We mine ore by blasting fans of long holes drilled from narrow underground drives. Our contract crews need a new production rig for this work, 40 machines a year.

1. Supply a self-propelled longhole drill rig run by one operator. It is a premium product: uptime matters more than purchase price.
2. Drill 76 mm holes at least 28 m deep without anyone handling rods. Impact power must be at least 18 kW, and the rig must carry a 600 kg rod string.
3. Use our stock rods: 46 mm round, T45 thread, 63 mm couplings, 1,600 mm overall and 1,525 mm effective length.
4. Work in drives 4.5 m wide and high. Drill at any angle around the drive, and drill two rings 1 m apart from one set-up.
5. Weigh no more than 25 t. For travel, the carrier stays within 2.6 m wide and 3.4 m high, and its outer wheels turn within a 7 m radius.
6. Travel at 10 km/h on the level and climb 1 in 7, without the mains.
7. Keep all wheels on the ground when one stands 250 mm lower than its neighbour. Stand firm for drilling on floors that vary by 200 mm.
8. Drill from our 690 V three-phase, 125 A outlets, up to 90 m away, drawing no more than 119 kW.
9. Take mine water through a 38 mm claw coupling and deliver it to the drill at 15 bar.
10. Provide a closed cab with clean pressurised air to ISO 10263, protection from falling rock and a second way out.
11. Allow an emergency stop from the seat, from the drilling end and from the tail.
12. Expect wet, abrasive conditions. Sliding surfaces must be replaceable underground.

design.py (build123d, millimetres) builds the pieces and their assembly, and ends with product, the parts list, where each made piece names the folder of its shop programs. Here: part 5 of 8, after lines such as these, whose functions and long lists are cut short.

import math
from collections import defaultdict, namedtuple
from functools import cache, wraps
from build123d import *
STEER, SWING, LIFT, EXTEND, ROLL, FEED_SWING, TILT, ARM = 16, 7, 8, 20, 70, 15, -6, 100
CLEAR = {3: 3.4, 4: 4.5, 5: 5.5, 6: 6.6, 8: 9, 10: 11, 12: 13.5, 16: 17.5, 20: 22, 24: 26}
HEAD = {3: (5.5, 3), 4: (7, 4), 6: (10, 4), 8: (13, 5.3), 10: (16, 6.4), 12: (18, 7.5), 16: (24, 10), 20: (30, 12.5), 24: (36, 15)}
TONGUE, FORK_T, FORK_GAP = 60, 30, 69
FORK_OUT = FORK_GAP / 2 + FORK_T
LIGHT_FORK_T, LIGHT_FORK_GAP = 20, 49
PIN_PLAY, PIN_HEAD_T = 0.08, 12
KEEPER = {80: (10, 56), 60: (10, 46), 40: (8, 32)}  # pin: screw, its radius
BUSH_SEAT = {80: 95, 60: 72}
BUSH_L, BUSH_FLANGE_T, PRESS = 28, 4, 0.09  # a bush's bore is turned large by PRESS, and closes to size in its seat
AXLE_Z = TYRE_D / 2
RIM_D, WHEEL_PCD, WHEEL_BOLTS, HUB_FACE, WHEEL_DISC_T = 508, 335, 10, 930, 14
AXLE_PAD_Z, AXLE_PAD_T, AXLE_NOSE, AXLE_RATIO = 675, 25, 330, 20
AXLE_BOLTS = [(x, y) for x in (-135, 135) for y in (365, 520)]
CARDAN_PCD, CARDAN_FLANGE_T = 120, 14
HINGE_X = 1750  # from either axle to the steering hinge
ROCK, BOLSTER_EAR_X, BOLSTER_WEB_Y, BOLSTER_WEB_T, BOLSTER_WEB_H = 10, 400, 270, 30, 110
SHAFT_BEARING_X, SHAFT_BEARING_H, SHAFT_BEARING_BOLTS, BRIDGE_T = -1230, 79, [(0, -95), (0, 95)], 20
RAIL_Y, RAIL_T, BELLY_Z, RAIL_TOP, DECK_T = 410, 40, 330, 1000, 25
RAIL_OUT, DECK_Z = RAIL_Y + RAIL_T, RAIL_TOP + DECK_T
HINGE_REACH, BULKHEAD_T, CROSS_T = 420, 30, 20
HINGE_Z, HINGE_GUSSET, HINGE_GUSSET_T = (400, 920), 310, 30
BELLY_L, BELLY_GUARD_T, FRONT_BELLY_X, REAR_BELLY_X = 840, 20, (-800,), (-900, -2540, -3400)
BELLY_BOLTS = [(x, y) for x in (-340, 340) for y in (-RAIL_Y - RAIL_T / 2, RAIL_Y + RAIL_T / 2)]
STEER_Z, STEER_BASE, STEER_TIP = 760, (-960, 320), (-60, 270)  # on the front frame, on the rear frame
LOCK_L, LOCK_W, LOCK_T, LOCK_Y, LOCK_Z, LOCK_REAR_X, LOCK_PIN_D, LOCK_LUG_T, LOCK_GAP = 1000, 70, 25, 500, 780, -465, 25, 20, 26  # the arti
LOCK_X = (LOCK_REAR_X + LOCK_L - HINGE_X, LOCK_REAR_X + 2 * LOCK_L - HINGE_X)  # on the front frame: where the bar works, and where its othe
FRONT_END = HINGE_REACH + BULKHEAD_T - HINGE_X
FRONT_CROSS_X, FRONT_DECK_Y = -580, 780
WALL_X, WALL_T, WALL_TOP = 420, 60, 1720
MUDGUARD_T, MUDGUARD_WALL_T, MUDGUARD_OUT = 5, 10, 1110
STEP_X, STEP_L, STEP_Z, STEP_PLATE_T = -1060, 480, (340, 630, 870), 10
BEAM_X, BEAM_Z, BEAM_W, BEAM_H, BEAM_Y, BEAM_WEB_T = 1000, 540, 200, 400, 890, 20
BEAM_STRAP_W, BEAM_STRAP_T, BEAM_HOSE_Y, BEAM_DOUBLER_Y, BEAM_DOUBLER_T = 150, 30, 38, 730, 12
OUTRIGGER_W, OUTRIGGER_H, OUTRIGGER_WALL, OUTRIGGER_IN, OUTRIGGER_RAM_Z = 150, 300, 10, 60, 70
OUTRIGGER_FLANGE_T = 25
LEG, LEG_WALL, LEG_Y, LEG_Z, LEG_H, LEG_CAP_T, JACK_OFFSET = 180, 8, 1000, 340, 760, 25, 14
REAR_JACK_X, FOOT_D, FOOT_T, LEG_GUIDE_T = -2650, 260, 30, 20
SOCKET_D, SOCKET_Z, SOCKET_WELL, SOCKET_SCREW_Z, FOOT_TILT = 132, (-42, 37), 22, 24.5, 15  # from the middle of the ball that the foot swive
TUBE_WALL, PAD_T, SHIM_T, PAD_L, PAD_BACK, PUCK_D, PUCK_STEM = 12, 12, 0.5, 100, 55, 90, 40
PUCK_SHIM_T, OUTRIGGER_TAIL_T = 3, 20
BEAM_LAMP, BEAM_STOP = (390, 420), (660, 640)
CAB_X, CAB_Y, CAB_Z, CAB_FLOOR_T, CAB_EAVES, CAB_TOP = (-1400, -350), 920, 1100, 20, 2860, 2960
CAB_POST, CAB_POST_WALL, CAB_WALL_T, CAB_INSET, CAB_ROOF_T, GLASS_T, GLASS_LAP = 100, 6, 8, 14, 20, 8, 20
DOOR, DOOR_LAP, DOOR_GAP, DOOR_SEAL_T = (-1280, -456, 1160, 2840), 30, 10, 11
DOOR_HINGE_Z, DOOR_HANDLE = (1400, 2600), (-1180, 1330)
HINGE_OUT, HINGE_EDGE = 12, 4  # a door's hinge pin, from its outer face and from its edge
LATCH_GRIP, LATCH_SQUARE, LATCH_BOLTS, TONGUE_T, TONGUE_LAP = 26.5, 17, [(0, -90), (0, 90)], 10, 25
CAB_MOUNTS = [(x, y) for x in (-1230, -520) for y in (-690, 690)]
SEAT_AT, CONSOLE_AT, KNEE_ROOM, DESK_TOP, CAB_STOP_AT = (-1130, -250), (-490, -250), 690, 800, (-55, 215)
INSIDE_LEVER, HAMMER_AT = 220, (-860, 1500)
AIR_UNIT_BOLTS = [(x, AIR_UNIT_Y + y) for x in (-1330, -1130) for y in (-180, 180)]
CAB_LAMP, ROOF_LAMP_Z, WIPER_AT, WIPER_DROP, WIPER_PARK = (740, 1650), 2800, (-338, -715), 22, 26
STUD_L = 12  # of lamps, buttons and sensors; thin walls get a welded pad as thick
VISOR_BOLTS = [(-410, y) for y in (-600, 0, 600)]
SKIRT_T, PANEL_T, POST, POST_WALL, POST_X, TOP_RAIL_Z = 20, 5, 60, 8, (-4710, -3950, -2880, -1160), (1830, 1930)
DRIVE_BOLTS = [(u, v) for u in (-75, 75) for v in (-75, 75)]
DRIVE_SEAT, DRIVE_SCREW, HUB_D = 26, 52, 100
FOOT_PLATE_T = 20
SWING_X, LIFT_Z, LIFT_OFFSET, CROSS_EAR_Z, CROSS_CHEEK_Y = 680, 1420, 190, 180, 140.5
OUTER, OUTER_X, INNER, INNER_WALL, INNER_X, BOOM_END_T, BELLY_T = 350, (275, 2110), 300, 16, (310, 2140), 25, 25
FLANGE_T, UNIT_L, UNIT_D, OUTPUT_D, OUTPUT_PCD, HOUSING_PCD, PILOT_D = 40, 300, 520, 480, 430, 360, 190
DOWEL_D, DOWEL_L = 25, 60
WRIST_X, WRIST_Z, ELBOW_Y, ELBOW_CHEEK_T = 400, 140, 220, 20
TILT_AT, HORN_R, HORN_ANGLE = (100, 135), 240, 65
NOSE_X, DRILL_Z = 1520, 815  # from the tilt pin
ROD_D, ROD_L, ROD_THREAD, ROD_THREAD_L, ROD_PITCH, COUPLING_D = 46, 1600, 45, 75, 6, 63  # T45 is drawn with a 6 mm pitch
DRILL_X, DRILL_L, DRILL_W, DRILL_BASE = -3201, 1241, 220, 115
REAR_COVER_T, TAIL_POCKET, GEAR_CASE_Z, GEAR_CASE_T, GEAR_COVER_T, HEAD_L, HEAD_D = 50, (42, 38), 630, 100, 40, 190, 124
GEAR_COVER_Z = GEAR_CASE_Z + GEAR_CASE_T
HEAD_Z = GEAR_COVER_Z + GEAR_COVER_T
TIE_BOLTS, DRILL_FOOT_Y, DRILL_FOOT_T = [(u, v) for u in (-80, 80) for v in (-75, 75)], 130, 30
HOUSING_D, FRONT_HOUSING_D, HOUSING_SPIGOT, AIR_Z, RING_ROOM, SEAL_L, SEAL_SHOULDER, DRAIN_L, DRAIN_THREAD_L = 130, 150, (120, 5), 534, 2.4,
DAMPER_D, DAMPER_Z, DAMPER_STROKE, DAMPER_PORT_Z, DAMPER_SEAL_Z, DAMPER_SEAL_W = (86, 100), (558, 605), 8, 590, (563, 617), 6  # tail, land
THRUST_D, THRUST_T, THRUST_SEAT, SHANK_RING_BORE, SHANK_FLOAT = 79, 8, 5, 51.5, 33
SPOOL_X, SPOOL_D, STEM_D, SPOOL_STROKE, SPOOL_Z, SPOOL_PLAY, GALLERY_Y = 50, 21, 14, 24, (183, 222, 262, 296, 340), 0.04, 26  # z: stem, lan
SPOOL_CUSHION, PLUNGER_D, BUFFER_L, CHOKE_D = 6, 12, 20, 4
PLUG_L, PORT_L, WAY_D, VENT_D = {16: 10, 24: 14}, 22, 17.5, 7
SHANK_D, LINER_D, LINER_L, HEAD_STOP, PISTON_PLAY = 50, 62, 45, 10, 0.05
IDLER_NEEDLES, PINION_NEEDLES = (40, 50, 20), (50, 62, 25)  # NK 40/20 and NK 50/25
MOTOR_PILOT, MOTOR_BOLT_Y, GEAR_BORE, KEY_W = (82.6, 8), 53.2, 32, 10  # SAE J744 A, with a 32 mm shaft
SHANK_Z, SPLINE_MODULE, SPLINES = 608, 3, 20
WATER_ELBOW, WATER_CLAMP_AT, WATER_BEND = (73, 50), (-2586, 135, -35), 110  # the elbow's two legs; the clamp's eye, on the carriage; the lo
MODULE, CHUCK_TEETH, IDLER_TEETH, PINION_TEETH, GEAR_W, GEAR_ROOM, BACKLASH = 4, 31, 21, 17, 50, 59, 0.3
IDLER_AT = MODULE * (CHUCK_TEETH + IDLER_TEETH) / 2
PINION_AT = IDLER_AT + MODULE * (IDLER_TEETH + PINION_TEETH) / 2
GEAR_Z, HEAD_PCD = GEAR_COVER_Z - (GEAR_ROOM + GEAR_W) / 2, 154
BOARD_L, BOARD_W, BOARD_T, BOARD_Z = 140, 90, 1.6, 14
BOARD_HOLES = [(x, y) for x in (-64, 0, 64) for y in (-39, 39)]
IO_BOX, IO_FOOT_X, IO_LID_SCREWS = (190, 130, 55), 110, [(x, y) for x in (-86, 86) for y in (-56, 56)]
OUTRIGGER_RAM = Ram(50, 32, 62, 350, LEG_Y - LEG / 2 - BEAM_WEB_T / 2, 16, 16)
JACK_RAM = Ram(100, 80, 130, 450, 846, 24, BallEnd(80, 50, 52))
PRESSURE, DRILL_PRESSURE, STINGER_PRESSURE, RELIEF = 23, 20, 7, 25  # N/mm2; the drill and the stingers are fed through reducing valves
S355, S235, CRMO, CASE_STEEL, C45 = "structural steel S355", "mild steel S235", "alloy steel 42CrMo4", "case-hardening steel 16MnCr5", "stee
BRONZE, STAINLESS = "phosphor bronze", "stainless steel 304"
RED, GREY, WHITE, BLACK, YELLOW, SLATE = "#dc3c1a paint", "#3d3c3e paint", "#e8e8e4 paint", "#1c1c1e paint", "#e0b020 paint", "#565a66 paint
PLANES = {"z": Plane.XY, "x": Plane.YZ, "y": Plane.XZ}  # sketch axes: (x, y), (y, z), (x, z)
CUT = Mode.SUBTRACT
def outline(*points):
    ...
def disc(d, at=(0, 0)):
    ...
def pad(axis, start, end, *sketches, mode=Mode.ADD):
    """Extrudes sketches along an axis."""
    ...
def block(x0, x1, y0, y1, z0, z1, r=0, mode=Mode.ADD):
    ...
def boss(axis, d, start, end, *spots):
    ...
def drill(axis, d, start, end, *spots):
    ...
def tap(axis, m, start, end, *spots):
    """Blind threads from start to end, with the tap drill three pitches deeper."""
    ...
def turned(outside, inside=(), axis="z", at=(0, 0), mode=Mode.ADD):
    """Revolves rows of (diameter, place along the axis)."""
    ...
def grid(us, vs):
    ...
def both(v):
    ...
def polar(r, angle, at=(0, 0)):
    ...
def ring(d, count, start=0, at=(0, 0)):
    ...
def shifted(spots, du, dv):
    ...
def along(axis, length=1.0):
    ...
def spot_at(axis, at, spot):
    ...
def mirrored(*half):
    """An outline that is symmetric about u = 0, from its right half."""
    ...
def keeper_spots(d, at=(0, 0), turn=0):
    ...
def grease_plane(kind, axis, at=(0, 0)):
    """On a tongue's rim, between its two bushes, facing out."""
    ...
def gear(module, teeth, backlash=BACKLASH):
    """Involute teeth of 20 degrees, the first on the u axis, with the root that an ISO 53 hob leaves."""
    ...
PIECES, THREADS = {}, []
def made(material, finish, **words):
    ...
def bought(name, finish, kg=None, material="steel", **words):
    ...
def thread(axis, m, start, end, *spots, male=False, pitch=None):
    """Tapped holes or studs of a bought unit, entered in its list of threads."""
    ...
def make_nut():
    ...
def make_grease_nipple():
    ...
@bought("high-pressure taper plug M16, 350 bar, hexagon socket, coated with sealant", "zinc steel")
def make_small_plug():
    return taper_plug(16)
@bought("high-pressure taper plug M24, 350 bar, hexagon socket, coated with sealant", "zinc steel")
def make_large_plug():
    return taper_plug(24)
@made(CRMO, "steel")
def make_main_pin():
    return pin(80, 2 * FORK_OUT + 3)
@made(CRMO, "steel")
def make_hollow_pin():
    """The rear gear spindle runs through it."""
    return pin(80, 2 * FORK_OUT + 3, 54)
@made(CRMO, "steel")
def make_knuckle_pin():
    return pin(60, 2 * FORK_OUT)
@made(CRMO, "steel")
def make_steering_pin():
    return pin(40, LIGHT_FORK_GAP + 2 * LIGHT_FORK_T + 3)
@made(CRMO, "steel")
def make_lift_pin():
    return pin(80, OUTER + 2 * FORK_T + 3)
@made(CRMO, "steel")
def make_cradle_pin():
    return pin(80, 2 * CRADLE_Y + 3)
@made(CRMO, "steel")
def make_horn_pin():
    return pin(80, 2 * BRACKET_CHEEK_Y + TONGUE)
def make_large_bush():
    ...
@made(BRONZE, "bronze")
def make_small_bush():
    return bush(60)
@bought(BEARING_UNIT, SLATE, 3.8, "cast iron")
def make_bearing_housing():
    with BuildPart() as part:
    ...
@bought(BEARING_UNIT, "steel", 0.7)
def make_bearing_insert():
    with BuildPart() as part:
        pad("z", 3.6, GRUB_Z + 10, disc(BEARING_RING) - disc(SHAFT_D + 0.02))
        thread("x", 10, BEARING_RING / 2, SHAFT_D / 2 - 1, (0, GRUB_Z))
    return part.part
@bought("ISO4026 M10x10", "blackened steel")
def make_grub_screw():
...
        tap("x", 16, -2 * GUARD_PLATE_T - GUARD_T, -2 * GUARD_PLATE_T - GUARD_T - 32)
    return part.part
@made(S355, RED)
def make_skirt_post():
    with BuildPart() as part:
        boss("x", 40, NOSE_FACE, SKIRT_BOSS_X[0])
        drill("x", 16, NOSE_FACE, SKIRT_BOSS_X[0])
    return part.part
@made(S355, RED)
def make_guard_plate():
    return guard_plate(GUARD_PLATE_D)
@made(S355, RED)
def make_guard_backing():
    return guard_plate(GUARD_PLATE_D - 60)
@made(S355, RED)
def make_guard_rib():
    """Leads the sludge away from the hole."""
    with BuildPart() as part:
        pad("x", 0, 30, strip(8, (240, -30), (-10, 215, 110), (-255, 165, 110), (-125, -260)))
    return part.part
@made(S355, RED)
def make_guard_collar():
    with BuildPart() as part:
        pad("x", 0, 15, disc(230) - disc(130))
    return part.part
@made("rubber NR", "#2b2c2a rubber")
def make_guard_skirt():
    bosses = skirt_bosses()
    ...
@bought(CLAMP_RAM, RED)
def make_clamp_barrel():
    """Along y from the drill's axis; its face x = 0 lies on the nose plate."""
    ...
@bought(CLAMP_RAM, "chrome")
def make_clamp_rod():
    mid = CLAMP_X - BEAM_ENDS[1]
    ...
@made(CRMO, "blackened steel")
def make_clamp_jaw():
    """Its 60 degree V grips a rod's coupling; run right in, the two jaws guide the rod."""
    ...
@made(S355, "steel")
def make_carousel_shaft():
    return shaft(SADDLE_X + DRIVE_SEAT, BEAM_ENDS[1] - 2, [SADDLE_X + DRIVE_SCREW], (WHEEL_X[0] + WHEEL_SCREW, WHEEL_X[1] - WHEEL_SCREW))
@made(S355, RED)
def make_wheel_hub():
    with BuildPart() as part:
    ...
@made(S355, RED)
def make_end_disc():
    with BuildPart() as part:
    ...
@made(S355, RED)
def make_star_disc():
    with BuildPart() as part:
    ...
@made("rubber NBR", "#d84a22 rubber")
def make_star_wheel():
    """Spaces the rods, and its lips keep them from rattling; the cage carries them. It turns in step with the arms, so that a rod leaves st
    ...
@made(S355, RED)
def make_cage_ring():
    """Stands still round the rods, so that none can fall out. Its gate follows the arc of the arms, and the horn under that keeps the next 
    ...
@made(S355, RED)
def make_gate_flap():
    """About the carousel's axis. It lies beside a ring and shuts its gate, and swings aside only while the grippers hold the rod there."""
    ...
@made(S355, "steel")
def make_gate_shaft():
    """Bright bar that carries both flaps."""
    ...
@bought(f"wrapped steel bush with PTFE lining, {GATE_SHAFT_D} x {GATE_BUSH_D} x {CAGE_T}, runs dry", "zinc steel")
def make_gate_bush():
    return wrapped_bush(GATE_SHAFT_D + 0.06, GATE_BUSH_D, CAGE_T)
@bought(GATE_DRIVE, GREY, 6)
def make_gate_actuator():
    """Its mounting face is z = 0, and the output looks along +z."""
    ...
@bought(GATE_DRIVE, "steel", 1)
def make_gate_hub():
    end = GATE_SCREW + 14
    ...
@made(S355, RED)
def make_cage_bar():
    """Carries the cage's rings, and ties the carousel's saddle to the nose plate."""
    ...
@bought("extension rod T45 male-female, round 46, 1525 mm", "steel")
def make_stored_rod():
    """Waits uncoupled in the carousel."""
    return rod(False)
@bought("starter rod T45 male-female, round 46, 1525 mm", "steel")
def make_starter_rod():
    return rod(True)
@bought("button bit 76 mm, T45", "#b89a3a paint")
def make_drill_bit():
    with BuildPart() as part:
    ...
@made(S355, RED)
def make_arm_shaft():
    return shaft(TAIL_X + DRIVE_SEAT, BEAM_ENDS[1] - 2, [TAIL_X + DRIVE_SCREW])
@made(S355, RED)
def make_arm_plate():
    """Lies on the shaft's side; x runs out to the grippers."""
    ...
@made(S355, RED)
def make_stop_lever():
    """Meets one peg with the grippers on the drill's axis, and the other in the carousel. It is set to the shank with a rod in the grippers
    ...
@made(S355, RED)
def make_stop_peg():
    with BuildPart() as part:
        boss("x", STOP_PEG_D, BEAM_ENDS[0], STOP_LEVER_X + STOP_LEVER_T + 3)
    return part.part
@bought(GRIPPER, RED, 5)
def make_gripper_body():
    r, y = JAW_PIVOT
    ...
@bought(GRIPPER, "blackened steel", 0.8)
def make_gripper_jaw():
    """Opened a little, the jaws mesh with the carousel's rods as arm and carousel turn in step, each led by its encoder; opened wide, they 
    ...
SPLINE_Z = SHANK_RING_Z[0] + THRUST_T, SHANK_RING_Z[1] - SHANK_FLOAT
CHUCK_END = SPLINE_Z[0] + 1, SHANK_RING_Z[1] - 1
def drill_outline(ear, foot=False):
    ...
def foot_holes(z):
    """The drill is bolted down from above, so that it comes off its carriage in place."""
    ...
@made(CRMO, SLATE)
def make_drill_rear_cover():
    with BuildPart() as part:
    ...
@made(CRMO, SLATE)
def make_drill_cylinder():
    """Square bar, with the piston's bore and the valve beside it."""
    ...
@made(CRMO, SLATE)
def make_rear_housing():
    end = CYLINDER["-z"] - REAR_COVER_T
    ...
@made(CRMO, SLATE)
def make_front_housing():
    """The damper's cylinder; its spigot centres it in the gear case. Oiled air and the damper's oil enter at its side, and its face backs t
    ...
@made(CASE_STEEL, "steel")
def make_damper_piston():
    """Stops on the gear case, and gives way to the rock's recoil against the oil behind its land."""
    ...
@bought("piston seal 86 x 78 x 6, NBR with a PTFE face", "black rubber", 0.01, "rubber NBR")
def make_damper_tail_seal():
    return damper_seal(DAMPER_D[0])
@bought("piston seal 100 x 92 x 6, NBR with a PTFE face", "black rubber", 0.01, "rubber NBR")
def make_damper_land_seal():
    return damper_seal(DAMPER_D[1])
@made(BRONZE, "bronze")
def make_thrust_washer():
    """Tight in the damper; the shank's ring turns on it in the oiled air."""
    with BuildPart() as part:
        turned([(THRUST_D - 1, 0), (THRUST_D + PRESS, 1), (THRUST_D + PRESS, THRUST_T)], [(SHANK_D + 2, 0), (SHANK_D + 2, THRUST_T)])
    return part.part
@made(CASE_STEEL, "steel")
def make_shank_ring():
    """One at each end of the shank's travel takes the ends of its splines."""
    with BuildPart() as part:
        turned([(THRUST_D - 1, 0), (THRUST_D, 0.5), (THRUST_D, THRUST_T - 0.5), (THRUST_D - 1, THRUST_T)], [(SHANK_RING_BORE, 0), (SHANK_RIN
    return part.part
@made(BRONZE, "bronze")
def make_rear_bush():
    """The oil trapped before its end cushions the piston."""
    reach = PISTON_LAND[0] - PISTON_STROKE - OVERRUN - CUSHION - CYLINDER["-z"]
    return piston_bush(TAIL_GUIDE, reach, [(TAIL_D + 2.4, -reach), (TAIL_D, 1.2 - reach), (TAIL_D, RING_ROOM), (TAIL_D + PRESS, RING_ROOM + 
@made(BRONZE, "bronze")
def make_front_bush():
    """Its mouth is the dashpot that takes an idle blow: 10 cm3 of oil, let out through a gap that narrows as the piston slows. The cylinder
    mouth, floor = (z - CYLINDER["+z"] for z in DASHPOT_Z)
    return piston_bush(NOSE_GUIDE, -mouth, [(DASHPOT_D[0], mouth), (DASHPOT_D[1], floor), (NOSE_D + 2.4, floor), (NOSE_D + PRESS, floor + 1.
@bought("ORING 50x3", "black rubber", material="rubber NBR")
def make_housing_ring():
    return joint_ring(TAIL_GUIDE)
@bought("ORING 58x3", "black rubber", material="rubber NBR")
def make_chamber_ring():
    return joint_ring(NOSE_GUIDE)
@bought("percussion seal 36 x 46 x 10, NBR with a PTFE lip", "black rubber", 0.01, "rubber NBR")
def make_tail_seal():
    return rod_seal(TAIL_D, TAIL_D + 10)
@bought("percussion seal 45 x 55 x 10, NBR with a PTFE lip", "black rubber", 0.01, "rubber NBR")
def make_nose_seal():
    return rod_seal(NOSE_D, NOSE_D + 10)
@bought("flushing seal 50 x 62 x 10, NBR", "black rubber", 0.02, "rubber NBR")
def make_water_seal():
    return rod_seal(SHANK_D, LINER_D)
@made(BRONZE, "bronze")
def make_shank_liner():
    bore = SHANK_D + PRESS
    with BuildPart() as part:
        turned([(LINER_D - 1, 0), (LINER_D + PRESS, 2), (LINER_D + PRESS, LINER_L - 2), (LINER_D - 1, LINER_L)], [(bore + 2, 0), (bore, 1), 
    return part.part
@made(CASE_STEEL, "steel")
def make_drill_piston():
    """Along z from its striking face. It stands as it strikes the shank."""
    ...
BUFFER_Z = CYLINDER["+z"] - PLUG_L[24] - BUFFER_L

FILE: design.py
@made(CASE_STEEL, "steel")
def make_valve_spool():
    """Drawn at the rear, where it lets pressure behind the piston. Both strokes end on oil: its rear land's taper chokes the drain, and its front plunger enters the buffer."""
    (start, a, b, c, d), stem, land = SPOOL_Z, STEM_D - SPOOL_PLAY, SPOOL_D - SPOOL_PLAY
    end = BUFFER_Z - SPOOL_STROKE
    with BuildPart() as part:
        turned([(stem - 2, start), (stem, start + 1), (stem, a - 1), (stem + 2, a), (land - 0.4, a), (land, a + SPOOL_CUSHION), (land, d), (STEM_D + 4, d), (STEM_D + 2, d + 1), (STEM_D + 2, end),
                (PLUNGER_D - 0.1, end), (PLUNGER_D - 0.6, end + SPOOL_CUSHION)])
        pad("z", b, c, disc(SPOOL_D) - disc(11), mode=CUT)
    return part.part


@made(CRMO, "steel")
def make_spool_buffer():
    """The dashpot for the spool's plunger, tight in the bore behind the plug."""
    d = SPOOL_D + 0.05
    with BuildPart() as part:
        turned([(d - 1, 0), (d, 1), (d, BUFFER_L)], [(PLUNGER_D, 0), (PLUNGER_D, BUFFER_L)])
    return part.part


def gear_pockets():
    return [(MODULE * (teeth + 2) + 6, (0, y)) for teeth, y in ((CHUCK_TEETH, 0), (IDLER_TEETH, IDLER_AT), (PINION_TEETH, PINION_AT))]


def back_pockets():
    """For the front housing's spigot and the motor's: diameter, centre, depth."""
    return [(HOUSING_SPIGOT[0], (0, 0), HOUSING_SPIGOT[1]), (MOTOR_PILOT[0], (0, PINION_AT), MOTOR_PILOT[1])]


def gear_bores(t):
    for d, y in ((BUSH_SEAT[80], 0), (IDLER_NEEDLES[0], IDLER_AT), (PINION_NEEDLES[1], PINION_AT)):
        drill("z", d, 0, t, (0, y))


@made(CRMO, SLATE)
def make_gear_case():
    with BuildPart() as part:
        pad("z", 0, GEAR_CASE_T, drill_outline(True, True))
        for d, at in gear_pockets():
            drill("z", d, GEAR_CASE_T - GEAR_ROOM, GEAR_CASE_T, at)
        for d, at, depth in back_pockets():
            drill("z", d, 0, depth, at)
        gear_bores(GEAR_CASE_T)
        drill("z", CLEAR[20], 0, GEAR_CASE_T, *TIE_BOLTS)
        tap("z", 12, 0, 24, *grid(both(MOTOR_BOLT_Y), [PINION_AT]))
        foot_holes(GEAR_CASE_T / 2)
    return part.part


@made(CRMO, SLATE)
def make_gear_cover():
    with BuildPart() as part:
        pad("z", 0, GEAR_COVER_T, drill_outline(True))
        gear_bores(GEAR_COVER_T)
        drill("z", 20, 0, GEAR_COVER_T, *TIE_BOLTS)
        drill("z", 12, 0, GEAR_COVER_T, *head_bolts())
    return part.part


def head_bolts():
    return [polar(HEAD_PCD / 2, a) for a in (0, 65, 115, 180, 245, 295)]


def chuck_blank():
    (z0, z1), hub, tip = CHUCK_END, 80 - PIN_PLAY, MODULE * (CHUCK_TEETH + 2)
    bore = SPLINE_MODULE * (SPLINES - 2) + 1
    return [(hub - 2, z0), (hub, z0 + 1), (hub, GEAR_Z), (tip, GEAR_Z), (tip, GEAR_Z + GEAR_W), (hub, GEAR_Z + GEAR_W), (hub, z1 - 1), (hub - 2, z1)], [(bore, z0), (bore, z1)]


def spline_bore():
    """Corners of the broached splines, which clear the shank's by half a millimetre."""
    r0, r1 = chuck_blank()[1][0][0] / 2, SPLINE_MODULE * (SPLINES + 2) / 2 + 0.5
    return [polar(r, 360 * k / SPLINES + a) for k in range(SPLINES) for r, a in ((r0, -6.3), (r0 + 2.5, -4.8), (r1, -1.6), (r1, 1.6), (r0 + 2.5, 4.8), (r0, 6.3))]


@made(CASE_STEEL, "steel")
def make_chuck_gear():
    outside, inside = chuck_blank()
    with BuildPart() as part:
        turned([row for row in outside if row[0] < 100], inside)
        pad("z", GEAR_Z, GEAR_Z + GEAR_W, gear(MODULE, CHUCK_TEETH) - disc(70))
        pad("z", *CHUCK_END, outline(*spline_bore()), mode=CUT)
    return part.part


KEY_TOP = GEAR_BORE / 2 + 3.3
PINION_END = GEAR_CASE_Z + 12, GEAR_COVER_Z + 28


def pinion_blank():
    (z0, z1), hub, tip = PINION_END, PINION_NEEDLES[0] - PISTON_PLAY, MODULE * (PINION_TEETH + 2)
    return [(hub - 2, z0), (hub, z0 + 1), (hub, GEAR_Z), (tip, GEAR_Z), (tip, GEAR_Z + GEAR_W), (hub, GEAR_Z + GEAR_W), (hub, z1 - 1), (hub - 2, z1)], [(GEAR_BORE, z0), (GEAR_BORE, z1)]


def idler_blank():
    tip, bore = MODULE * (IDLER_TEETH + 2), IDLER_NEEDLES[1]
    return [(tip, 0), (tip, GEAR_W)], [(bore, 0), (bore, GEAR_W)]


@made(CASE_STEEL, "steel")
def make_drive_pinion():
    """Runs in a needle bearing on either side of its teeth, so that the motor's shaft bears torque alone."""
    outside, inside = pinion_blank()
    with BuildPart() as part:
        turned([row for row in outside if row[0] < PINION_NEEDLES[1]], inside)
        pad("z", GEAR_Z, GEAR_Z + GEAR_W, gear(MODULE, PINION_TEETH) - disc(GEAR_BORE + 10))
        block(0, KEY_TOP, -KEY_W / 2, KEY_W / 2, *PINION_END, mode=CUT)
    return part.part


@made(CASE_STEEL, "steel")
def make_idler_gear():
    with BuildPart() as part:
        pad("z", 0, GEAR_W, gear(MODULE, IDLER_TEETH))
        drill("z", IDLER_NEEDLES[1], 0, GEAR_W)
    return part.part


def needle_bearing(bore, outside, width):
    """Its needles are drawn as one with the ring"""
    with BuildPart() as part:
        turned([(outside - 1, 0), (outside + 0.02, 0.5), (outside + 0.02, width - 0.5), (outside - 1, width)], [(bore, 0), (bore, width)])
    return part.part


@bought("needle roller bearing NK 40/20, 40 x 50 x 20", "steel", 0.08)
def make_idler_bearing():
    return needle_bearing(*IDLER_NEEDLES)


@bought("needle roller bearing NK 50/25, 50 x 62 x 25", "steel", 0.16)
def make_pinion_bearing():
    return needle_bearing(*PINION_NEEDLES)


@bought("sealing cap 62 x 7, steel with an NBR rim", "black rubber", 0.03)
def make_sealing_cap():
    with BuildPart() as part:
        boss("z", PINION_NEEDLES[1] + 0.04, 0, 7)
        drill("z", PINION_NEEDLES[1] - 5, 0, 5)
    return part.part


IDLER_WASHER_T = (GEAR_ROOM - GEAR_W) / 2 - 0.2


@made(BRONZE, "bronze")
def make_idler_washer():
    with BuildPart() as part:
        turned([(64, 0), (64, IDLER_WASHER_T)], [(IDLER_NEEDLES[0] + 1, 0), (IDLER_NEEDLES[0] + 1, IDLER_WASHER_T)])
    return part.part


IDLER_PIN_Z, IDLER_PIN_L, IDLER_SEAT = GEAR_CASE_Z + 6, 132, GEAR_CASE_T - GEAR_ROOM - 7
IDLER_ROUNDS = (IDLER_NEEDLES[0] + 0.07, 3, IDLER_SEAT), (IDLER_NEEDLES[0] - PISTON_PLAY, IDLER_SEAT, IDLER_PIN_L - 3)  # diameter, from, to
IDLER_GREASE_Z = GEAR_Z + GEAR_W / 2 + 3 - IDLER_PIN_Z  # between the two bearings


@made(CASE_STEEL, "steel")
def make_idler_pin():
    """Tight in the case; the cover slides on. Grease goes in at its front end, and through the idler's needles to the gears and their bearings."""
    with BuildPart() as part:
        turned([(IDLER_NEEDLES[0] - 2, 0), *((d, z) for d, *ends in IDLER_ROUNDS for z in ends), (IDLER_NEEDLES[0] - 2, IDLER_PIN_L)])
        drill("z", 6, IDLER_PIN_L - 8, IDLER_PIN_L)
        drill("z", 5, IDLER_GREASE_Z - 3, IDLER_PIN_L)
        drill("x", 3.5, 0, IDLER_NEEDLES[0], (0, IDLER_GREASE_Z))
    return part.part


ROTATION_MOTOR = "hydraulic orbital motor 200 cm3, 210 bar, 600 Nm, SAE A flange, keyed shaft 32"


@bought(ROTATION_MOTOR, BLACK, 11)
def make_rotation_motor():
    """Its flange's face is z = 0."""
    pilot = MOTOR_PILOT[0] - 0.05
    with BuildPart() as part:
        pad("z", -16, 0, mirrored((30, -52, 20), (MOTOR_BOLT_Y + 20, 0, 14), (30, 52, 20)))
        turned([(90, -200), (100, -194), (100, -120), (80, -116), (80, -16), (pilot, -16), (pilot, 5), (pilot - 2, 6)])
        block(-32, 32, 0, 55, -100, -35, 5)  # ports
        drill("z", 40.1, -60, 6)
        drill("z", CLEAR[12], -16, 0, *grid(both(MOTOR_BOLT_Y), [0]))
    return part.part


@bought(ROTATION_MOTOR, "steel", 1)
def make_rotation_shaft():
    z = PINION_END[0] - GEAR_CASE_Z
    with BuildPart() as part:
        turned([(40, -59.9), (40, z), (GEAR_BORE + 0.02, z), (GEAR_BORE + 0.02, z + 57), (GEAR_BORE - 2, z + 58)])
        block(0, KEY_TOP - 0.3, -KEY_W / 2 + 0.01, KEY_W / 2 - 0.01, z + 4, z + 54)
    return part.part


WATER_Z = HEAD_Z + HEAD_L / 2
SHANK_WATER_Z = HEAD_Z + (HEAD_STOP + HEAD_L) / 2 - (SHANK_FLOAT - DAMPER_STROKE) / 2  # stays 8 clear of either seal, from the damper's stroke to the shank's float


@made("stainless steel 316", "stainless steel")
def make_flushing_head():
    """Its spigot centres it in the gear cover, and holds the ring that the shank's splines stop on."""
    spigot, seat = BUSH_SEAT[80] - 0.1, THRUST_D - PRESS
    with BuildPart() as part:
        turned([(spigot - 2, -THRUST_T), (spigot, 1 - THRUST_T), (spigot, 0), (178, 0), (180, 1), (180, 20), (HEAD_D, 20), (HEAD_D, HEAD_L - 25), (104, HEAD_L)],
               [(seat + 1, -THRUST_T), (seat, 0.5 - THRUST_T), (seat, 0), (SHANK_D + 2, 0), (SHANK_D + 2, HEAD_STOP), (LINER_D, HEAD_STOP), (LINER_D, HEAD_L - 1), (LINER_D + 2, HEAD_L)])
        drill("y", VENT_D, -90, 0, (0, HEAD_STOP / 2))  # lets out the oiled air, and any water that passes a seal
        drill("z", CLEAR[12], 0, 20, *head_bolts())
        drill("x", 24, 0, 70, (0, HEAD_L / 2))
    return part.part


@bought("shank adapter T45, 20 splines, carburised", "steel", 11)
def make_shank():
    d, neck_z = SHANK_D - PISTON_PLAY, DRILL_L - ROD_THREAD_L - 15
    with BuildPart() as part:
        turned([(d - 4, SHANK_Z), (d, SHANK_Z + 2), (d, neck_z - 4), (ROD_THREAD, neck_z), (ROD_THREAD, DRILL_L - 4), (ROD_THREAD - 8, DRILL_L)])
        pad("z", *SPLINE_Z, gear(SPLINE_MODULE, SPLINES))
        drill("z", 16, SHANK_WATER_Z - 16, DRILL_L)
        drill("x", 13, -SHANK_D, SHANK_D, (0, SHANK_WATER_Z))
    THREADS.append({"male": True, "d": ROD_THREAD, "pitch": ROD_PITCH, "from": [0, 0, DRILL_L - ROD_THREAD_L - 2], "to": [0, 0, DRILL_L]})
    return part.part


@bought("diaphragm accumulator 0.4 l, nitrogen, 250 bar, M24 stud with captive seal", SLATE, 4.5)
def make_accumulator():
    with BuildPart() as part:
        turned([(34, 0), (34, 8), (96, 18), (112, 34), (112, 60), (90, 80), (24, 86), (24, 94)])
        thread("z", 24, 0, -PORT_L, male=True)
        drill("z", 14, -PORT_L, 30)
    return part.part


@bought("hose adapter, taper thread M24 to DN19, 24 degree cone", "zinc steel", 0.25)
def make_hose_adapter():
    """Seals in its thread with sealant."""
    with BuildPart() as part:
        pad("z", 0, 14, outline(*ring(37, 6)))
        boss("z", 30, 14, 36)
        thread("z", 24, 0, -PORT_L, male=True)
        drill("z", 16, -PORT_L, 36)
    return part.part


@bought("hose elbow 90 degrees, long, taper thread M24 to DN19, 24 degree cone", "zinc steel", 0.5)
def make_hose_elbow():
    """Seals in its thread with sealant."""
    rise, reach = WATER_ELBOW
    with BuildPart() as part:
        pad("z", 0, 14, outline(*ring(37, 6)))
        boss("z", 30, 14, rise - 16)
        block(-16, 16, -16, 16, rise - 16, rise + 16)
        boss("x", 30, 16, reach, (0, rise))
        thread("z", 24, 0, -PORT_L, male=True)
        drill("z", 16, -PORT_L, rise + 9)
        drill("x", 15, 0, reach, (0, rise))
    return part.part


@bought("hose clamp for 30 mm, rubber-lined, on a pillar with M12 stud", "zinc steel", 0.2)
def make_hose_clamp():
    z = WATER_CLAMP_AT[2] + DRILL_BASE
    with BuildPart() as part:
        boss("z", 18, 0, z)
        boss("x", 40, -10, 10, (0, z))
        drill("x", 30, -10, 10, (0, z))
        thread("z", 12, 0, -STUD_L, male=True)
    return part.part


@bought("hose adapter, taper thread M16 to DN8, 24 degree cone", "zinc steel", 0.07)
def make_drain_adapter():
    """Seals in its thread with sealant."""
    with BuildPart() as part:
        pad("z", 0, 10, outline(*ring(22, 6)))
        boss("z", 16, 10, 26)
        thread("z", 16, 0, 3 - DRAIN_THREAD_L, male=True)
        drill("z", VENT_D, 3 - DRAIN_THREAD_L, 26)
    return part.part


@bought("tie bolt M20 x 760, 10.9", "blackened steel")
def make_tie_bolt():
    length = HEAD_Z - 10
    with BuildPart() as part:
        pad("z", 0, HEAD[20][1], outline(*ring(HEAD[20][0] / math.cos(math.pi / 6), 6)))
        boss("z", 20, 60 - length, 0)
        thread("z", 20, 60 - length, -length, male=True)
    return part.part


# ---------------------------------------------------------------- The links' frames, as the rig stands

FRONT = Rot(0, 0, -90)  # on the floor under the front axle
REAR = FRONT * Pos(-HINGE_X, 0, 0) * Rot(0, 0, STEER)
CROSS = FRONT * Pos(SWING_X, 0, LIFT_Z) * Rot(0, 0, SWING)
BOOM = CROSS * Pos(LIFT_OFFSET, 0, 0) * Rot(0, -LIFT, 0)
TELESCOPE = BOOM * Pos(EXTEND, 0, 0)
WRIST_AT = INNER_X[1] + FLANGE_T + UNIT_L
ELBOW = TELESCOPE * Pos(WRIST_AT, 0, 0) * Rot(ROLL, 0, 0)
BRACKET = ELBOW * Pos(WRIST_X, 0, WRIST_Z + UNIT_L) * Rot(0, 0, FEED_SWING)
CRADLE = BRACKET * Pos(TILT_AT[0], 0, TILT_AT[1]) * Rot(0, TILT, 0)
FEED = CRADLE * Pos(NOSE_X, 0, DRILL_Z)
HERE, HALF_TURN = Location(), Rot(0, 0, 180)


def way(side):
    """A direction from a name such as "-y"."""
    return along(side[1], int(side[0] + "1")) if isinstance(side, str) else Vector(side)


def back(side):
    return {"+": "-", "-": "+"}[side[0]] + side[1]


def side_of(axis, sign):
    return "+-"[sign < 0] + axis


def aim(side, place=0, spot=(0, 0), turn=0):
    """Stands a piece on a sketch plane, with its z toward that side."""
    return Plane(spot_at(side[1], place, spot), PLANES[side[1]].x_dir, way(side)).location * Rot(0, 0, turn)


def point(frame, *spot):
    return (frame * Pos(*spot)).position


def direction(frame, side):
    return point(frame, way(side)) - frame.position


def numbers(vector):
    return [round(v, 6) for v in vector]


# ---------------------------------------------------------------- Assembly: every copy is entered with its place, body, joins and step

PLACES, BODIES = defaultdict(list), defaultdict(list)
JOINS, JOINTS, STOPS, LOOPS, COUPLES, DRIVES = [], [], [], [], [], []


def place_of(copy):
    label, _, number = copy.rpartition("-")
    return PLACES[label][int(number) - 1]

class Stand:
    """A sub-assembly. What is put on it belongs to one body and is placed in one frame; moves are pairs of a side and a travel, from the piece's place outward."""

    def __init__(self, body, frame, steps=None):
        self.body, self.frame, self.steps = body, frame, [] if steps is None else steps

    def at(self, place=HERE, body=None):
        """The same stand, with another frame or body."""
        return Stand(body or self.body, self.frame * place, self.steps)

    def aside(self, place=HERE, body=None):
        """A new stand."""
        return Stand(body or self.body, self.frame * place)

    def enter(self, make, place=HERE, body=None):
        label = make if isinstance(make, str) else make.label
        PLACES[label].append(self.frame * place)
        BODIES[body or self.body].append(f"{label}-{len(PLACES[label])}")
        return BODIES[body or self.body][-1]

    def step(self, copies, *moves):
        path = [direction(self.frame, side) * travel for side, travel in zip(moves[::2], moves[1::2])]
        words = {"path": [numbers(p) for p in path]} if len(path) > 1 else {"from": numbers(path[0].normalized()), "travel": round(path[0].length, 1)} if path else {}
        self.steps.append({"put": list(copies), **words})
        return copies

    def put(self, make, place=HERE, *moves):
        return self.step([self.enter(make, place)], *moves)[0]

    def join(self, how, make, place, side, *to, travel=150):
        copy = self.put(make, place, side, travel)
        JOINS.extend([copy, other, how] for other in to)
        return copy

    def weld(self, make, place, side, *to, travel=150):
        return self.join("weld", make, place, side, *to, travel=travel)

    def take(self, name, other, *moves):
        self.steps.append({"group": name, "steps": other.steps})
        self.step(["@" + name], *moves)

    def bolt(self, m, length, side, face, *spots, past=0, then=()):
        label = f"{'Screw' if m < 6 else 'Bolt'} M{m}x{length}"
        PIECES[label] = {"bought": f"{'ISO4762' if m < 6 else 'ISO4017'} M{m}x{length}", "finish": "zinc steel"}
        return self.step([self.enter(label, aim(side, face, spot)) for spot in spots or [(0, 0)]], side, length + past + 5, *then)

    def stud(self, make, side, face, *spots):
        """Screws in a fitting by its own stud."""
        return self.step([self.enter(make, aim(side, face, spot)) for spot in spots or [(0, 0)]], side, 140)

    def padded_stud(self, make, wall, side, face, *spots):
        """The same on a thin wall, with a welded pad for its thread."""
        for spot in spots:
            self.weld(make_stud_pad, aim(side, face, spot), side, wall)
        self.stud(make, side, face + STUD_L * int(side[0] + "1"), *spots)

    def dowels(self, plate, side, face, spots):
        for spot in spots:
            self.join("press", make_dowel, aim(side, face, spot), side, plate, travel=DOWEL_L)

    def pin(self, make, d, side, face, spot=(0, 0), travel=140, turn=0):
        copy = self.put(make, aim(back(side), face, spot, turn), side, travel)
        self.bolt(KEEPER[d][0], 25, side, face + PIN_HEAD_T * int(side[0] + "1"), *keeper_spots(d, spot, turn))
        return copy

    def bush(self, make, tongue, kind, axis, spot=(0, 0)):
        """Presses two bushes into a tongue, and screws in its grease nipple."""
        seat = Stand(self.body, place_of(tongue), self.steps)
        for sign, face in ((-1, 0), (1, TONGUE)):
            seat.join("press", make, aim(side_of(axis, -sign), face, spot), side_of(axis, sign), tongue, travel=BUSH_L + 10)
        seat.at(grease_plane(kind, axis, spot).location).put(make_grease_nipple, HERE, "+z", 15)
        return tongue

    def joint(self, name, kind, on, side, span=None, **words):
        """This stand's body moves on another, at the frame's origin."""
        JOINTS.append({"name": name, "type": kind, "on": on, "moves": self.body, "at": numbers(self.frame.position), "axis": numbers(direction(self.frame, side)),
                       **({"range": [round(v, 2) for v in span]} if span else {}), **words})

    def slide(self, name, on, side, span, between, force=None, speed=None):
        """A slide that ends with its cylinder's stroke."""
        self.joint(name, "slide", on, side, span)
        stops(name, span, between, between)
        if force:
            drive(name, between, force, speed)

    def cylinder(self, makes, place, bodies, out, *moves):
        """A barrel and its rod, drawn out by so much."""
        return self.step([self.enter(makes[0], place, bodies[0]), self.enter(makes[1], place * Pos(out, 0, 0), bodies[1])], *moves)


def stops(joint, span, *pairs):
    STOPS.extend({"joint": joint, "at": round(end, 2), "between": list(pair)} for end, pair in zip(span, pairs))


def drive(joint, by, rated, speed, brake=True, **words):
    """The peak is at the relief valve's setting."""
    DRIVES.append({"joint": joint, "by": list(by), "rated": round(rated, -1), "peak": round(rated * RELIEF / PRESSURE, -1), "speed": speed, "brake": brake, **words})


def area(d):
    return math.pi / 4 * d ** 2


def push(ram, pressure=PRESSURE):
    return pressure * area(ram.bore)


def pull(ram):
    return PRESSURE * (area(ram.bore) - area(ram.rod))


def between_pins(base, tip, pin_axis):
    """The frame of a pinned cylinder, and its length."""
    span = tip - base
    return Plane(base, span, span.cross(pin_axis)).location, span.length


def fork(middle, gap=FORK_GAP, t=FORK_T):
    """Where the two plates of a fork start."""
    return (middle - gap / 2 - t, middle + gap / 2)


def from_pose(low, high, pose):
    return (low - pose, high - pose)


def bolt_down(stand, mount, make=None):
    if make:
        stand.put(make, Pos(mount.x, mount.y, DECK_Z), "+z", 1000)
    stand.bolt(mount.m, 35 if mount.m < 20 else 40, "+z", DECK_Z + FOOT_PLATE_T, *mount_bolts(mount))


def geared(follows, driver, ratio, between):
    COUPLES.append({"follows": follows, "drive": driver, "ratio": round(ratio, 5), "between": between, "unit": True})


def fit_driver_module(stand, name):
    box = stand.aside()
    box.put(make_module_case)
    box.put(make_valve_driver_board, Pos(0, 0, BOARD_Z), "+z", 60)
    box.bolt(3, 8, "+z", BOARD_Z + BOARD_T, *BOARD_HOLES)
    box.put(make_module_lid, HERE, "+z", 30)
    box.bolt(4, 12, "+z", IO_BOX[2] + 4, *IO_LID_SCREWS)
    stand.take(name, box, "+z", 100)
    stand.bolt(8, 16, "+z", 5, *io_feet((0, 0)))


def fit_hub_drive(stand, makes, turning, place, *then):
    """A drive or the slip ring, bolted to the plate at z = 0 of the stand's frame; place is that of its hub."""
    pair = stand.step([stand.enter(makes[0]), stand.enter(makes[1], place, turning)], "-z", 100)
    for bolts in (DRIVE_BOLTS[::2], DRIVE_BOLTS[1::2]):
        stand.bolt(12, 35, "-z", -20, *bolts, then=then and (side_of("y", bolts[0][1]), 60, *then))
    return pair


def lock_hub(stand):
    stand.bolt(16, 40, "+x", HUB_D / 2 - 3, (0, DRIVE_SCREW))


def tube_walls(axis, w, h):
    """The four walls of a tube along x or y: their outward side and half the size across them."""
    return [(sign + a, size / 2) for a, size in (("xy"[axis == "x"], w), ("z", h)) for sign in "+-"]


def on_wall(axis, place, side, out):
    return Plane(along(axis, place) + way(side) * out, along(axis), way(side)).location


def fit_pucks(stand, walls, axis, place, w, h, offsets):
    """walls: the copy that takes the pucks on each of the four sides."""
    for wall, (side, out) in zip(walls, tube_walls(axis, w, h)):
        for offset in offsets:
            seat = on_wall(axis, place, side, out) * Pos(0, offset, 0)
            stand.put(make_puck_shim, seat, side, 20)
            stand.join("press", make_wear_puck, seat * Pos(0, 0, PUCK_SHIM_T) * Rot(180, 0, 0), side, wall, travel=20)


def fit_pads(stand, inner, makes, width, axis, place, w, h):
    """makes: the shim and the pad. They slide in at the mouth, with the copies of the inner tube run out."""
    out_of_way = dict.fromkeys(inner, numbers(direction(stand.frame, "+" + axis) * 200))
    for side, out in tube_walls(axis, w, h):
        wall = stand.at(on_wall(axis, place, side, out))
        for make, depth in zip(makes, (SHIM_T, SHIM_T + PAD_T)):
            wall.put(make, Pos(0, 0, -TUBE_WALL - depth), "+x", PAD_BACK + PAD_L / 2 + 2, "+z", 150)
            wall.steps[-1]["aside"] = out_of_way
        wall.bolt(8, 22, "+z", 0, *grid([0], pad_screws(width)), past=BEAM_STRAP_T)


# ---------------------------------------------------------------- Assembly of the carrier

HANDS = (("left", 1), ("right", -1))
LEADING_WHEEL = "rear right wheel"


def turned_to(sign):
    """Takes a piece that is drawn for the left side to either side."""
    return HERE if sign > 0 else HALF_TURN


def plate_at(sign, inner, t):
    """Where a plate starts that lies on either side, from its inner face."""
    return inner if sign > 0 else -inner - t


def fit_axle(stand, end, turn, shaft_body, *moves):
    """stand's origin is the middle of the axle."""
    wheels = [f"{end} {hand} wheel" for hand, _ in HANDS]
    hubs = [stand.enter(make_hub, aim(side_of("y", sign)), wheel) for (_, sign), wheel in zip(HANDS, wheels)]
    pinion = stand.enter(make_axle_pinion, turn, shaft_body)
    stand.step([stand.enter(make_axle, turn), pinion, *hubs], *moves)
    stand.bolt(24, 55, "-z", AXLE_PAD_Z - AXLE_Z - 30, *((x, sign * y) for x, y in AXLE_BOLTS for sign in (-1, 1)))
    for wheel, hub in zip(wheels, hubs):
        stand.at(body=wheel).joint(wheel, "hinge", stand.body, "+y")
        if wheel == LEADING_WHEEL:
            geared(shaft_body, wheel, AXLE_RATIO, [pinion, hub])
        else:
            geared(wheel, shaft_body, 1 / AXLE_RATIO, [hub, pinion])


def bolt_cardan(stand, side, face):
    for spot in ring(CARDAN_PCD, 4, 45, (0, AXLE_Z)):
        stand.bolt(12, 30, side, face + way(side).X * CARDAN_FLANGE_T, spot, then=(side_of("y", spot[0]), 100, "-z", 600))


def fit_belly_guards(stand, centres):
    for x in centres:
        stand.put(make_belly_guard, Pos(x, 0, BELLY_Z - BELLY_GUARD_T), "-z", 50, "-x", BELLY_L)
        stand.bolt(16, 45, "-z", BELLY_Z - BELLY_GUARD_T, *shifted(BELLY_BOLTS, x, 0))


def fit_wheels(stand, end):
    for hand, sign in HANDS:
        wheel = stand.at(aim(side_of("y", sign)), f"{end} {hand} wheel")
        wheel.step([wheel.enter(make_rim), wheel.enter(make_tyre)], "+z", 400)
        wheel.bolt(20, 45, "+z", HUB_FACE + WHEEL_DISC_T, *ring(WHEEL_PCD, WHEEL_BOLTS))


def fit_leg(stand, side, travel, *to):
    """stand's origin is the middle of the leg's lower end."""
    leg = stand.weld(make_jack_leg, HERE, side, *to, travel=travel)
    stand.weld(make_leg_cap, Pos(0, 0, LEG_H), "+z", leg)
    stand.weld(make_leg_guide, HERE, "-z", leg)


def fit_steering_stops(stand, bulkhead):
    """stand's origin is on the hinge, and x points to the bulkhead."""
    for flip in (HERE, Rot(180, 0, 0)):
        stand.weld(make_steering_stop, Pos(0, 0, HINGE_Z[0]) * flip, "-x", bulkhead)


def fit_lock_lugs(stand, x, *to):
    for start in fork(LOCK_Z, LOCK_GAP, LOCK_LUG_T):
        stand.weld(make_lock_lug, Pos(x, LOCK_Y, start), "+y", *to)


def fit_hinge_gussets(stand, bulkhead, rails):
    """stand's origin is on the hinge, and x points to the bulkhead; rails: the one at +y first."""
    for flip, rail in zip((HERE, Rot(180, 0, 0)), rails):
        stand.weld(make_hinge_gusset, Pos(0, 0, HINGE_Z[0]) * flip * Pos(HINGE_REACH + BULKHEAD_T, RAIL_Y, 0), "-z", bulkhead, rail)


def fit_jack(stand, name):
    """stand's origin is the middle of the leg's lower end."""
    top = stand.at(Pos(0, JACK_OFFSET, LEG_H))
    pair = top.cylinder((make_jack_barrel, make_jack_rod), Rot(0, 90, 0), (stand.body, name), 0, "-z", LEG_H + LEG_GUIDE_T + 20)
    top.bolt(24, 55, "+z", LEG_CAP_T)
    top.at(body=name).slide(name, stand.body, "-z", (0, JACK_RAM.stroke), pair, push(JACK_RAM), 60)
    ball = top.at(Pos(0, 0, -JACK_RAM.closed), f"{name} foot")
    foot = ball.aside()
    foot.weld(make_foot_socket, HERE, "+z", foot.put(make_jack_foot, Pos(0, 0, SOCKET_Z[0] - FOOT_T)))
    ball.take(ball.body, foot, "-z", 100)
    for side in ("+x", "-x", "+y", "-y"):
        ball.bolt(12, 30, side, int(side[0] + "1") * SOCKET_D / 2, (0, SOCKET_SCREW_Z))
    ball.joint(ball.body, "ball", name, "+z", both(FOOT_TILT), slack=True)


def front_frame():
    s = Stand("front frame", FRONT)
    deck = s.put(make_front_deck, Pos(0, 0, RAIL_TOP))
    rails = [s.weld(make_front_rail, Pos(0, plate_at(sign, RAIL_Y, RAIL_T), 0), "-z", deck) for _, sign in HANDS]
    s.weld(make_cross_plate, Pos(FRONT_CROSS_X, 0, 0), "-z", deck, *rails, travel=700)
    end = s.weld(make_front_bulkhead, Pos(FRONT_END - BULKHEAD_T, 0, 0), "-x", deck, *rails)
    s.weld(make_hinge_shelf, Pos(FRONT_END, 0, HINGE_Z[1] - FORK_OUT), "-z", end, *rails, travel=600)
    wall = s.weld(make_boom_wall, Pos(WALL_X, 0, 0), "+z", deck, *rails, travel=300)
    for z in HINGE_Z:
        for start in fork(z):
            s.weld(make_hinge_fork, Pos(-HINGE_X, 0, start), "-x", end)
    fit_steering_stops(s.at(Pos(-HINGE_X, 0, 0)), end)
    s.weld(make_bearing_bridge, Pos(SHAFT_BEARING_X, 0, AXLE_Z - SHAFT_BEARING_H), "-z", *rails, travel=200)
    fit_hinge_gussets(s.at(Pos(-HINGE_X, 0, 0)), end, rails)
    beam = s.at(Pos(BEAM_X, 0, BEAM_Z))
    halves = [beam.weld(make_jack_beam, turned_to(sign), "+x", rail) for (_, sign), rail in zip(HANDS, rails)]
    beam.weld(make_beam_web, HERE, "+x", *halves, travel=250)
    for sign in (-1, 1):
        beam.weld(make_beam_strap, Pos(0, 0, plate_at(sign, BEAM_H / 2, BEAM_STRAP_T)), side_of("z", sign), *halves)
        for (_, hand), half in zip(HANDS, halves):
            beam.weld(make_beam_doubler, Pos(sign * (BEAM_W + BEAM_DOUBLER_T) / 2, 0, 0) * turned_to(hand), side_of("x", sign), half, travel=30)
    for (_, sign), rail in zip(HANDS, rails):
        s.weld(make_axle_seat, turned_to(sign) * Pos(0, 0, AXLE_PAD_Z), "-z", rail, travel=400)
        s.weld(make_wall_gusset, Pos(0, plate_at(sign, RAIL_Y, RAIL_T), 0), "+z", deck, wall, travel=750)
        for start in fork(STEER_Z, LIGHT_FORK_GAP, LIGHT_FORK_T):
            s.weld(make_steering_anchor, Pos(STEER_BASE[0], sign * STEER_BASE[1], start) * Rot(0, 0, 90 * sign), side_of("y", -sign), rail)
        stay = s.weld(make_mudguard_wall, Pos(0, plate_at(sign, FRONT_DECK_Y - 20, MUDGUARD_WALL_T), 0), "+z", deck)
        s.weld(make_mudguard, Pos(0, sign * (MUDGUARD_OUT + FRONT_DECK_Y - 30) / 2, 0), "+z", stay, travel=800)
    plate = s.weld(make_step_plate, Pos(0, -FRONT_DECK_Y, 0), "-z", deck)
    for z in STEP_Z:
        s.weld(make_step, Pos(STEP_X, -FRONT_DECK_Y, z), "-y", plate)
    for x in LOCK_X:
        fit_lock_lugs(s, x, rails[0])
    s.put(make_lock_bar, Pos(LOCK_X[0], LOCK_Y, LOCK_Z - LOCK_T / 2), "+y", 400)
    for x in LOCK_X:
        head = s.at(Pos(x, LOCK_Y, LOCK_Z + LOCK_GAP / 2 + LOCK_LUG_T))
        head.put(make_lock_pin, HERE, "+z", 100, "+y", 400)
        head.put(make_knurled_nut, aim("-z", -LOCK_GRIP), "-z", 30, "+y", 400)
    fit_axle(s.at(Pos(0, 0, AXLE_Z)), "front", HALF_TURN, "front cardan", "-z", 500)
    return s


def fit_outriggers(s):
    beams = [(hand, s.at(Pos(BEAM_X, 0, BEAM_Z) * turned_to(sign)), sign * OUTRIGGER_RAM_Z) for hand, sign in HANDS]
    for hand, beam, z in beams:
        name = f"{hand} outrigger"
        pair = beam.cylinder((make_outrigger_barrel, make_outrigger_rod), Pos(0, BEAM_WEB_T / 2, z) * Rot(0, 0, 90), (s.body, name), 0, "+y", BEAM_Y + 20)
        beam.bolt(16, 40, "-y", -BEAM_WEB_T / 2, (0, z))
        beam.at(body=name).slide(name, s.body, "+y", (0, OUTRIGGER_RAM.stroke), pair, push(OUTRIGGER_RAM), 100)
    for hand, beam, z in beams:
        name, foot = f"{hand} outrigger", Pos(0, LEG_Y, LEG_Z - BEAM_Z)
        arm = beam.aside(body=name)
        tube = arm.put(make_outrigger)
        arm.weld(make_outrigger_tail, Pos(0, PUCK_Y, 0), "-y", tube)
        flanges = [arm.weld(make_outrigger_flange, Pos(0, 0, sign * (OUTRIGGER_H + OUTRIGGER_FLANGE_T) / 2), side_of("z", sign), tube) for sign in (1, -1)]
        fit_leg(arm.at(foot), "+y", 150, tube, *flanges)
        fit_pucks(arm, (tube, tube, *flanges), "y", PUCK_Y, OUTRIGGER_W, OUTRIGGER_H + 2 * OUTRIGGER_FLANGE_T, [0])
        beam.take(name, arm, "+y", BEAM_Y + 50)
        fit_pads(beam, BODIES[name], (make_outrigger_shim, make_outrigger_pad), SMALL_PAD_W, "y", PAD_SCREW_Y, BEAM_W, BEAM_H)
        beam.at(body=name).bolt(16, 30, "+y", LEG_Y - LEG / 2 + LEG_WALL, (0, z))
        fit_jack(beam.at(foot, name), f"front {hand} jack")
    s.stud(make_work_lamp, "+x", BEAM_X + BEAM_W / 2, *grid(both(BEAM_LAMP[0]), [BEAM_LAMP[1]]))
    s.stud(make_stop_button, "+x", BEAM_X + BEAM_W / 2, *grid(both(BEAM_STOP[0]), [BEAM_STOP[1]]))


def fit_door(s, leaf, door, t, hinges, outer, tongue, post, closes_on, *then):
    """leaf is the stand with the door on it, which is t thick; hinges and outer are the places of its hinges and of its latch."""
    name = leaf.body
    face, lever = leaf.at(outer), leaf.at(outer, f"{name} latch")
    case, handle = face.step([face.enter(make_latch_case), lever.enter(make_latch_handle)], "+z", 70)
    face.bolt(8, 20 if t > PANEL_T else 16, "-z", -t, *LATCH_BOLTS)
    for place in hinges:
        pair = leaf.at(place).step([leaf.enter(make_door_leaf, place), leaf.enter(make_frame_leaf, place, s.body)], "+y", 30)
        JOINS.extend([copy, other, "weld"] for copy, other in zip(pair, (door, post)))
    s.at(outer).take(name, leaf, "+z", 100)
    inside = s.at(outer, lever.body)
    inside.put(tongue, Pos(0, 0, -LATCH_GRIP - TONGUE_T), "-z", 45, *then)
    inside.put(make_nut, aim("-z", -LATCH_GRIP - TONGUE_T), "-z", 45, *then)
    leaf.at(hinges[0]).joint(name, "hinge", s.body, "+z", (0, 90), after={lever.body: 90}, holds_by="hand")
    stops(name, (0, 90), (door, closes_on), pair)
    lever.joint(lever.body, "hinge", name, "+z", (0, 90), holds_by=[handle, case])
    stops(lever.body, (0, 90), (handle, case), (handle, case))


def cab():
    s = Stand("front frame", FRONT)
    floor = s.put(make_cab_floor, Pos(0, 0, CAB_Z))
    posts = [s.weld(make_cab_post, Pos(x, y) * turned_to(x - sum(CAB_X) / 2), "+z", floor) for x, y in CAB_POSTS]
    face, side = CAB_X[1] - CAB_INSET, CAB_Y - CAB_INSET
    rear = s.weld(make_cab_back, Pos(CAB_X[0] + CAB_INSET, 0, 0), "-x", floor, *posts[:2])
    front = s.weld(make_cab_front, Pos(face - CAB_WALL_T, 0, 0), "+x", floor, *posts[2:])
    left = s.weld(make_cab_side, Pos(0, side - CAB_WALL_T, 0), "+y", floor, *posts[1::2])
    sill = CAB_WALL_T + DOOR_GAP - CAB_Y
    frame = s.weld(make_door_frame, Pos(0, sill, 0), "-y", floor, *posts[::2])
    roof = s.weld(make_cab_roof, Pos(0, 0, CAB_EAVES), "+z", *posts)
    s.weld(make_roof_guard, HERE, "+z", roof)
    s.weld(make_handrail, Pos(CAB_X[0], CAB_POSTS[0][1], 0), "-x", posts[0])
    s.join("glue", make_windscreen, Pos(face, 0, 0), "+x", front)
    s.join("glue", make_windscreen, Pos(CAB_X[0] + CAB_INSET - GLASS_T, 0, 0), "-x", rear)
    for make, at, bolts, inward in ((make_console, CONSOLE_AT, CONSOLE_BOLTS, "-x"), (make_seat, SEAT_AT, SEAT_BOLTS, "+x")):
        s.put(make, Pos(*at, CAB_SILL), "+z", 100, inward, 150, "-y", 1100)
        s.bolt(12, 35, "-z", CAB_Z, *shifted(bolts, *at))
    s.put(make_stop_button, Pos(*shifted([CAB_STOP_AT], *CONSOLE_AT)[0], CAB_SILL + DESK_TOP), "+z", 300, "-y", 1100)
    s.padded_stud(make_escape_hammer, left, "-y", CAB_Y - CAB_INSET - CAB_WALL_T, HAMMER_AT)
    seal = s.join("glue", make_door_seal, Pos(0, sill - DOOR_SEAL_T, 0), "-y", frame)
    door = s.aside(body="cab door")
    leaf = door.put(make_cab_door, Pos(0, -CAB_Y, 0))
    door.join("glue", make_side_pane, Pos(0, CAB_WALL_T - CAB_Y, 0), "+y", leaf)
    hinges = [Pos(DOOR[1] + HINGE_EDGE, -CAB_Y - HINGE_OUT, z) * HALF_TURN for z in DOOR_HINGE_Z]
    fit_door(s, door, leaf, CAB_WALL_T, hinges, aim("-y", -CAB_Y, DOOR_HANDLE), make_cab_door_tongue, posts[2], seal)
    grip = aim("-y", -CAB_Y, DOOR_HANDLE) * aim("-z", -LATCH_GRIP - TONGUE_T, (INSIDE_LEVER, 0))
    s.at(body="cab door latch").put(make_door_grip, grip, "+y", 60, "+z", 1100, "+y", 2 * CAB_Y)
    s.put(make_air_unit, Pos(0, 0, CAB_SILL), "+z", 700, "+x", 330, "+y", 1000)
    s.bolt(12, 35, "-z", CAB_Z, *AIR_UNIT_BOLTS)
    s.join("glue", make_side_pane, Pos(0, side, 0), "+y", left)
    s.put(make_visor, HERE, "+z", 150)
    s.bolt(10, 20, "+z", CAB_EAVES + CAB_ROOF_T + 4, *VISOR_BOLTS)
    arm = s.at(Pos(*WIPER_AT, CAB_EAVES - WIPER_DROP) * Rot(WIPER_PARK, 0, 0), "wiper")
    drive(arm.body, s.step([s.enter(make_wiper_motor, Pos(*WIPER_AT, CAB_EAVES)), arm.enter(make_wiper_arm)], "-z", 15, "+x", 100), 10, 200)
    arm.joint(arm.body, "hinge", s.body, "+x", (0, 50))
    for post, (x, y) in zip(posts, CAB_POSTS):
        toward = side_of("x", x - sum(CAB_X) / 2)
        out = way(toward).X * CAB_POST / 2
        s.padded_stud(make_work_lamp, post, toward, x + out, (y, ROOF_LAMP_Z))
        s.put(make_post_grommet, aim(back(toward), x - out, (y, ROOF_LAMP_Z)), back(toward), 15)
    s.padded_stud(make_work_lamp, front, "+x", face, *grid(both(CAB_LAMP[0]), [CAB_LAMP[1]]))
    s.step([s.enter(make_cab_mount, Pos(*at, DECK_Z)) for at in CAB_MOUNTS], "-z", 30)
    return s


def bolster():
    s = Stand("rear axle", REAR * Pos(-HINGE_X, 0, AXLE_Z))
    plate = s.put(make_bolster_plate, Pos(0, 0, AXLE_PAD_Z - AXLE_Z))
    ears = [s.weld(make_bolster_ear, Pos(x - TONGUE / 2, 0, 0), side_of("x", x), plate) for x in both(BOLSTER_EAR_X)]
    other = s.weld(make_bolster_plate, HALF_TURN * Pos(0, 0, AXLE_PAD_Z - AXLE_Z), "+z", *ears)
    for (_, sign), under in zip(HANDS, (plate, other)):
        s.weld(make_bolster_web, Pos(0, plate_at(sign, BOLSTER_WEB_Y, BOLSTER_WEB_T), AXLE_PAD_Z + AXLE_PAD_T - AXLE_Z), "+z", under, *ears)
    for ear in ears:
        s.bush(make_large_bush, ear, "bolster", "x")
    fit_axle(s, "rear", HERE, "drive line", "-z", 400)
    s.joint("axle rock", "hinge", "rear frame", "+x", both(ROCK), holds_by="load")
    return s, (plate, other)
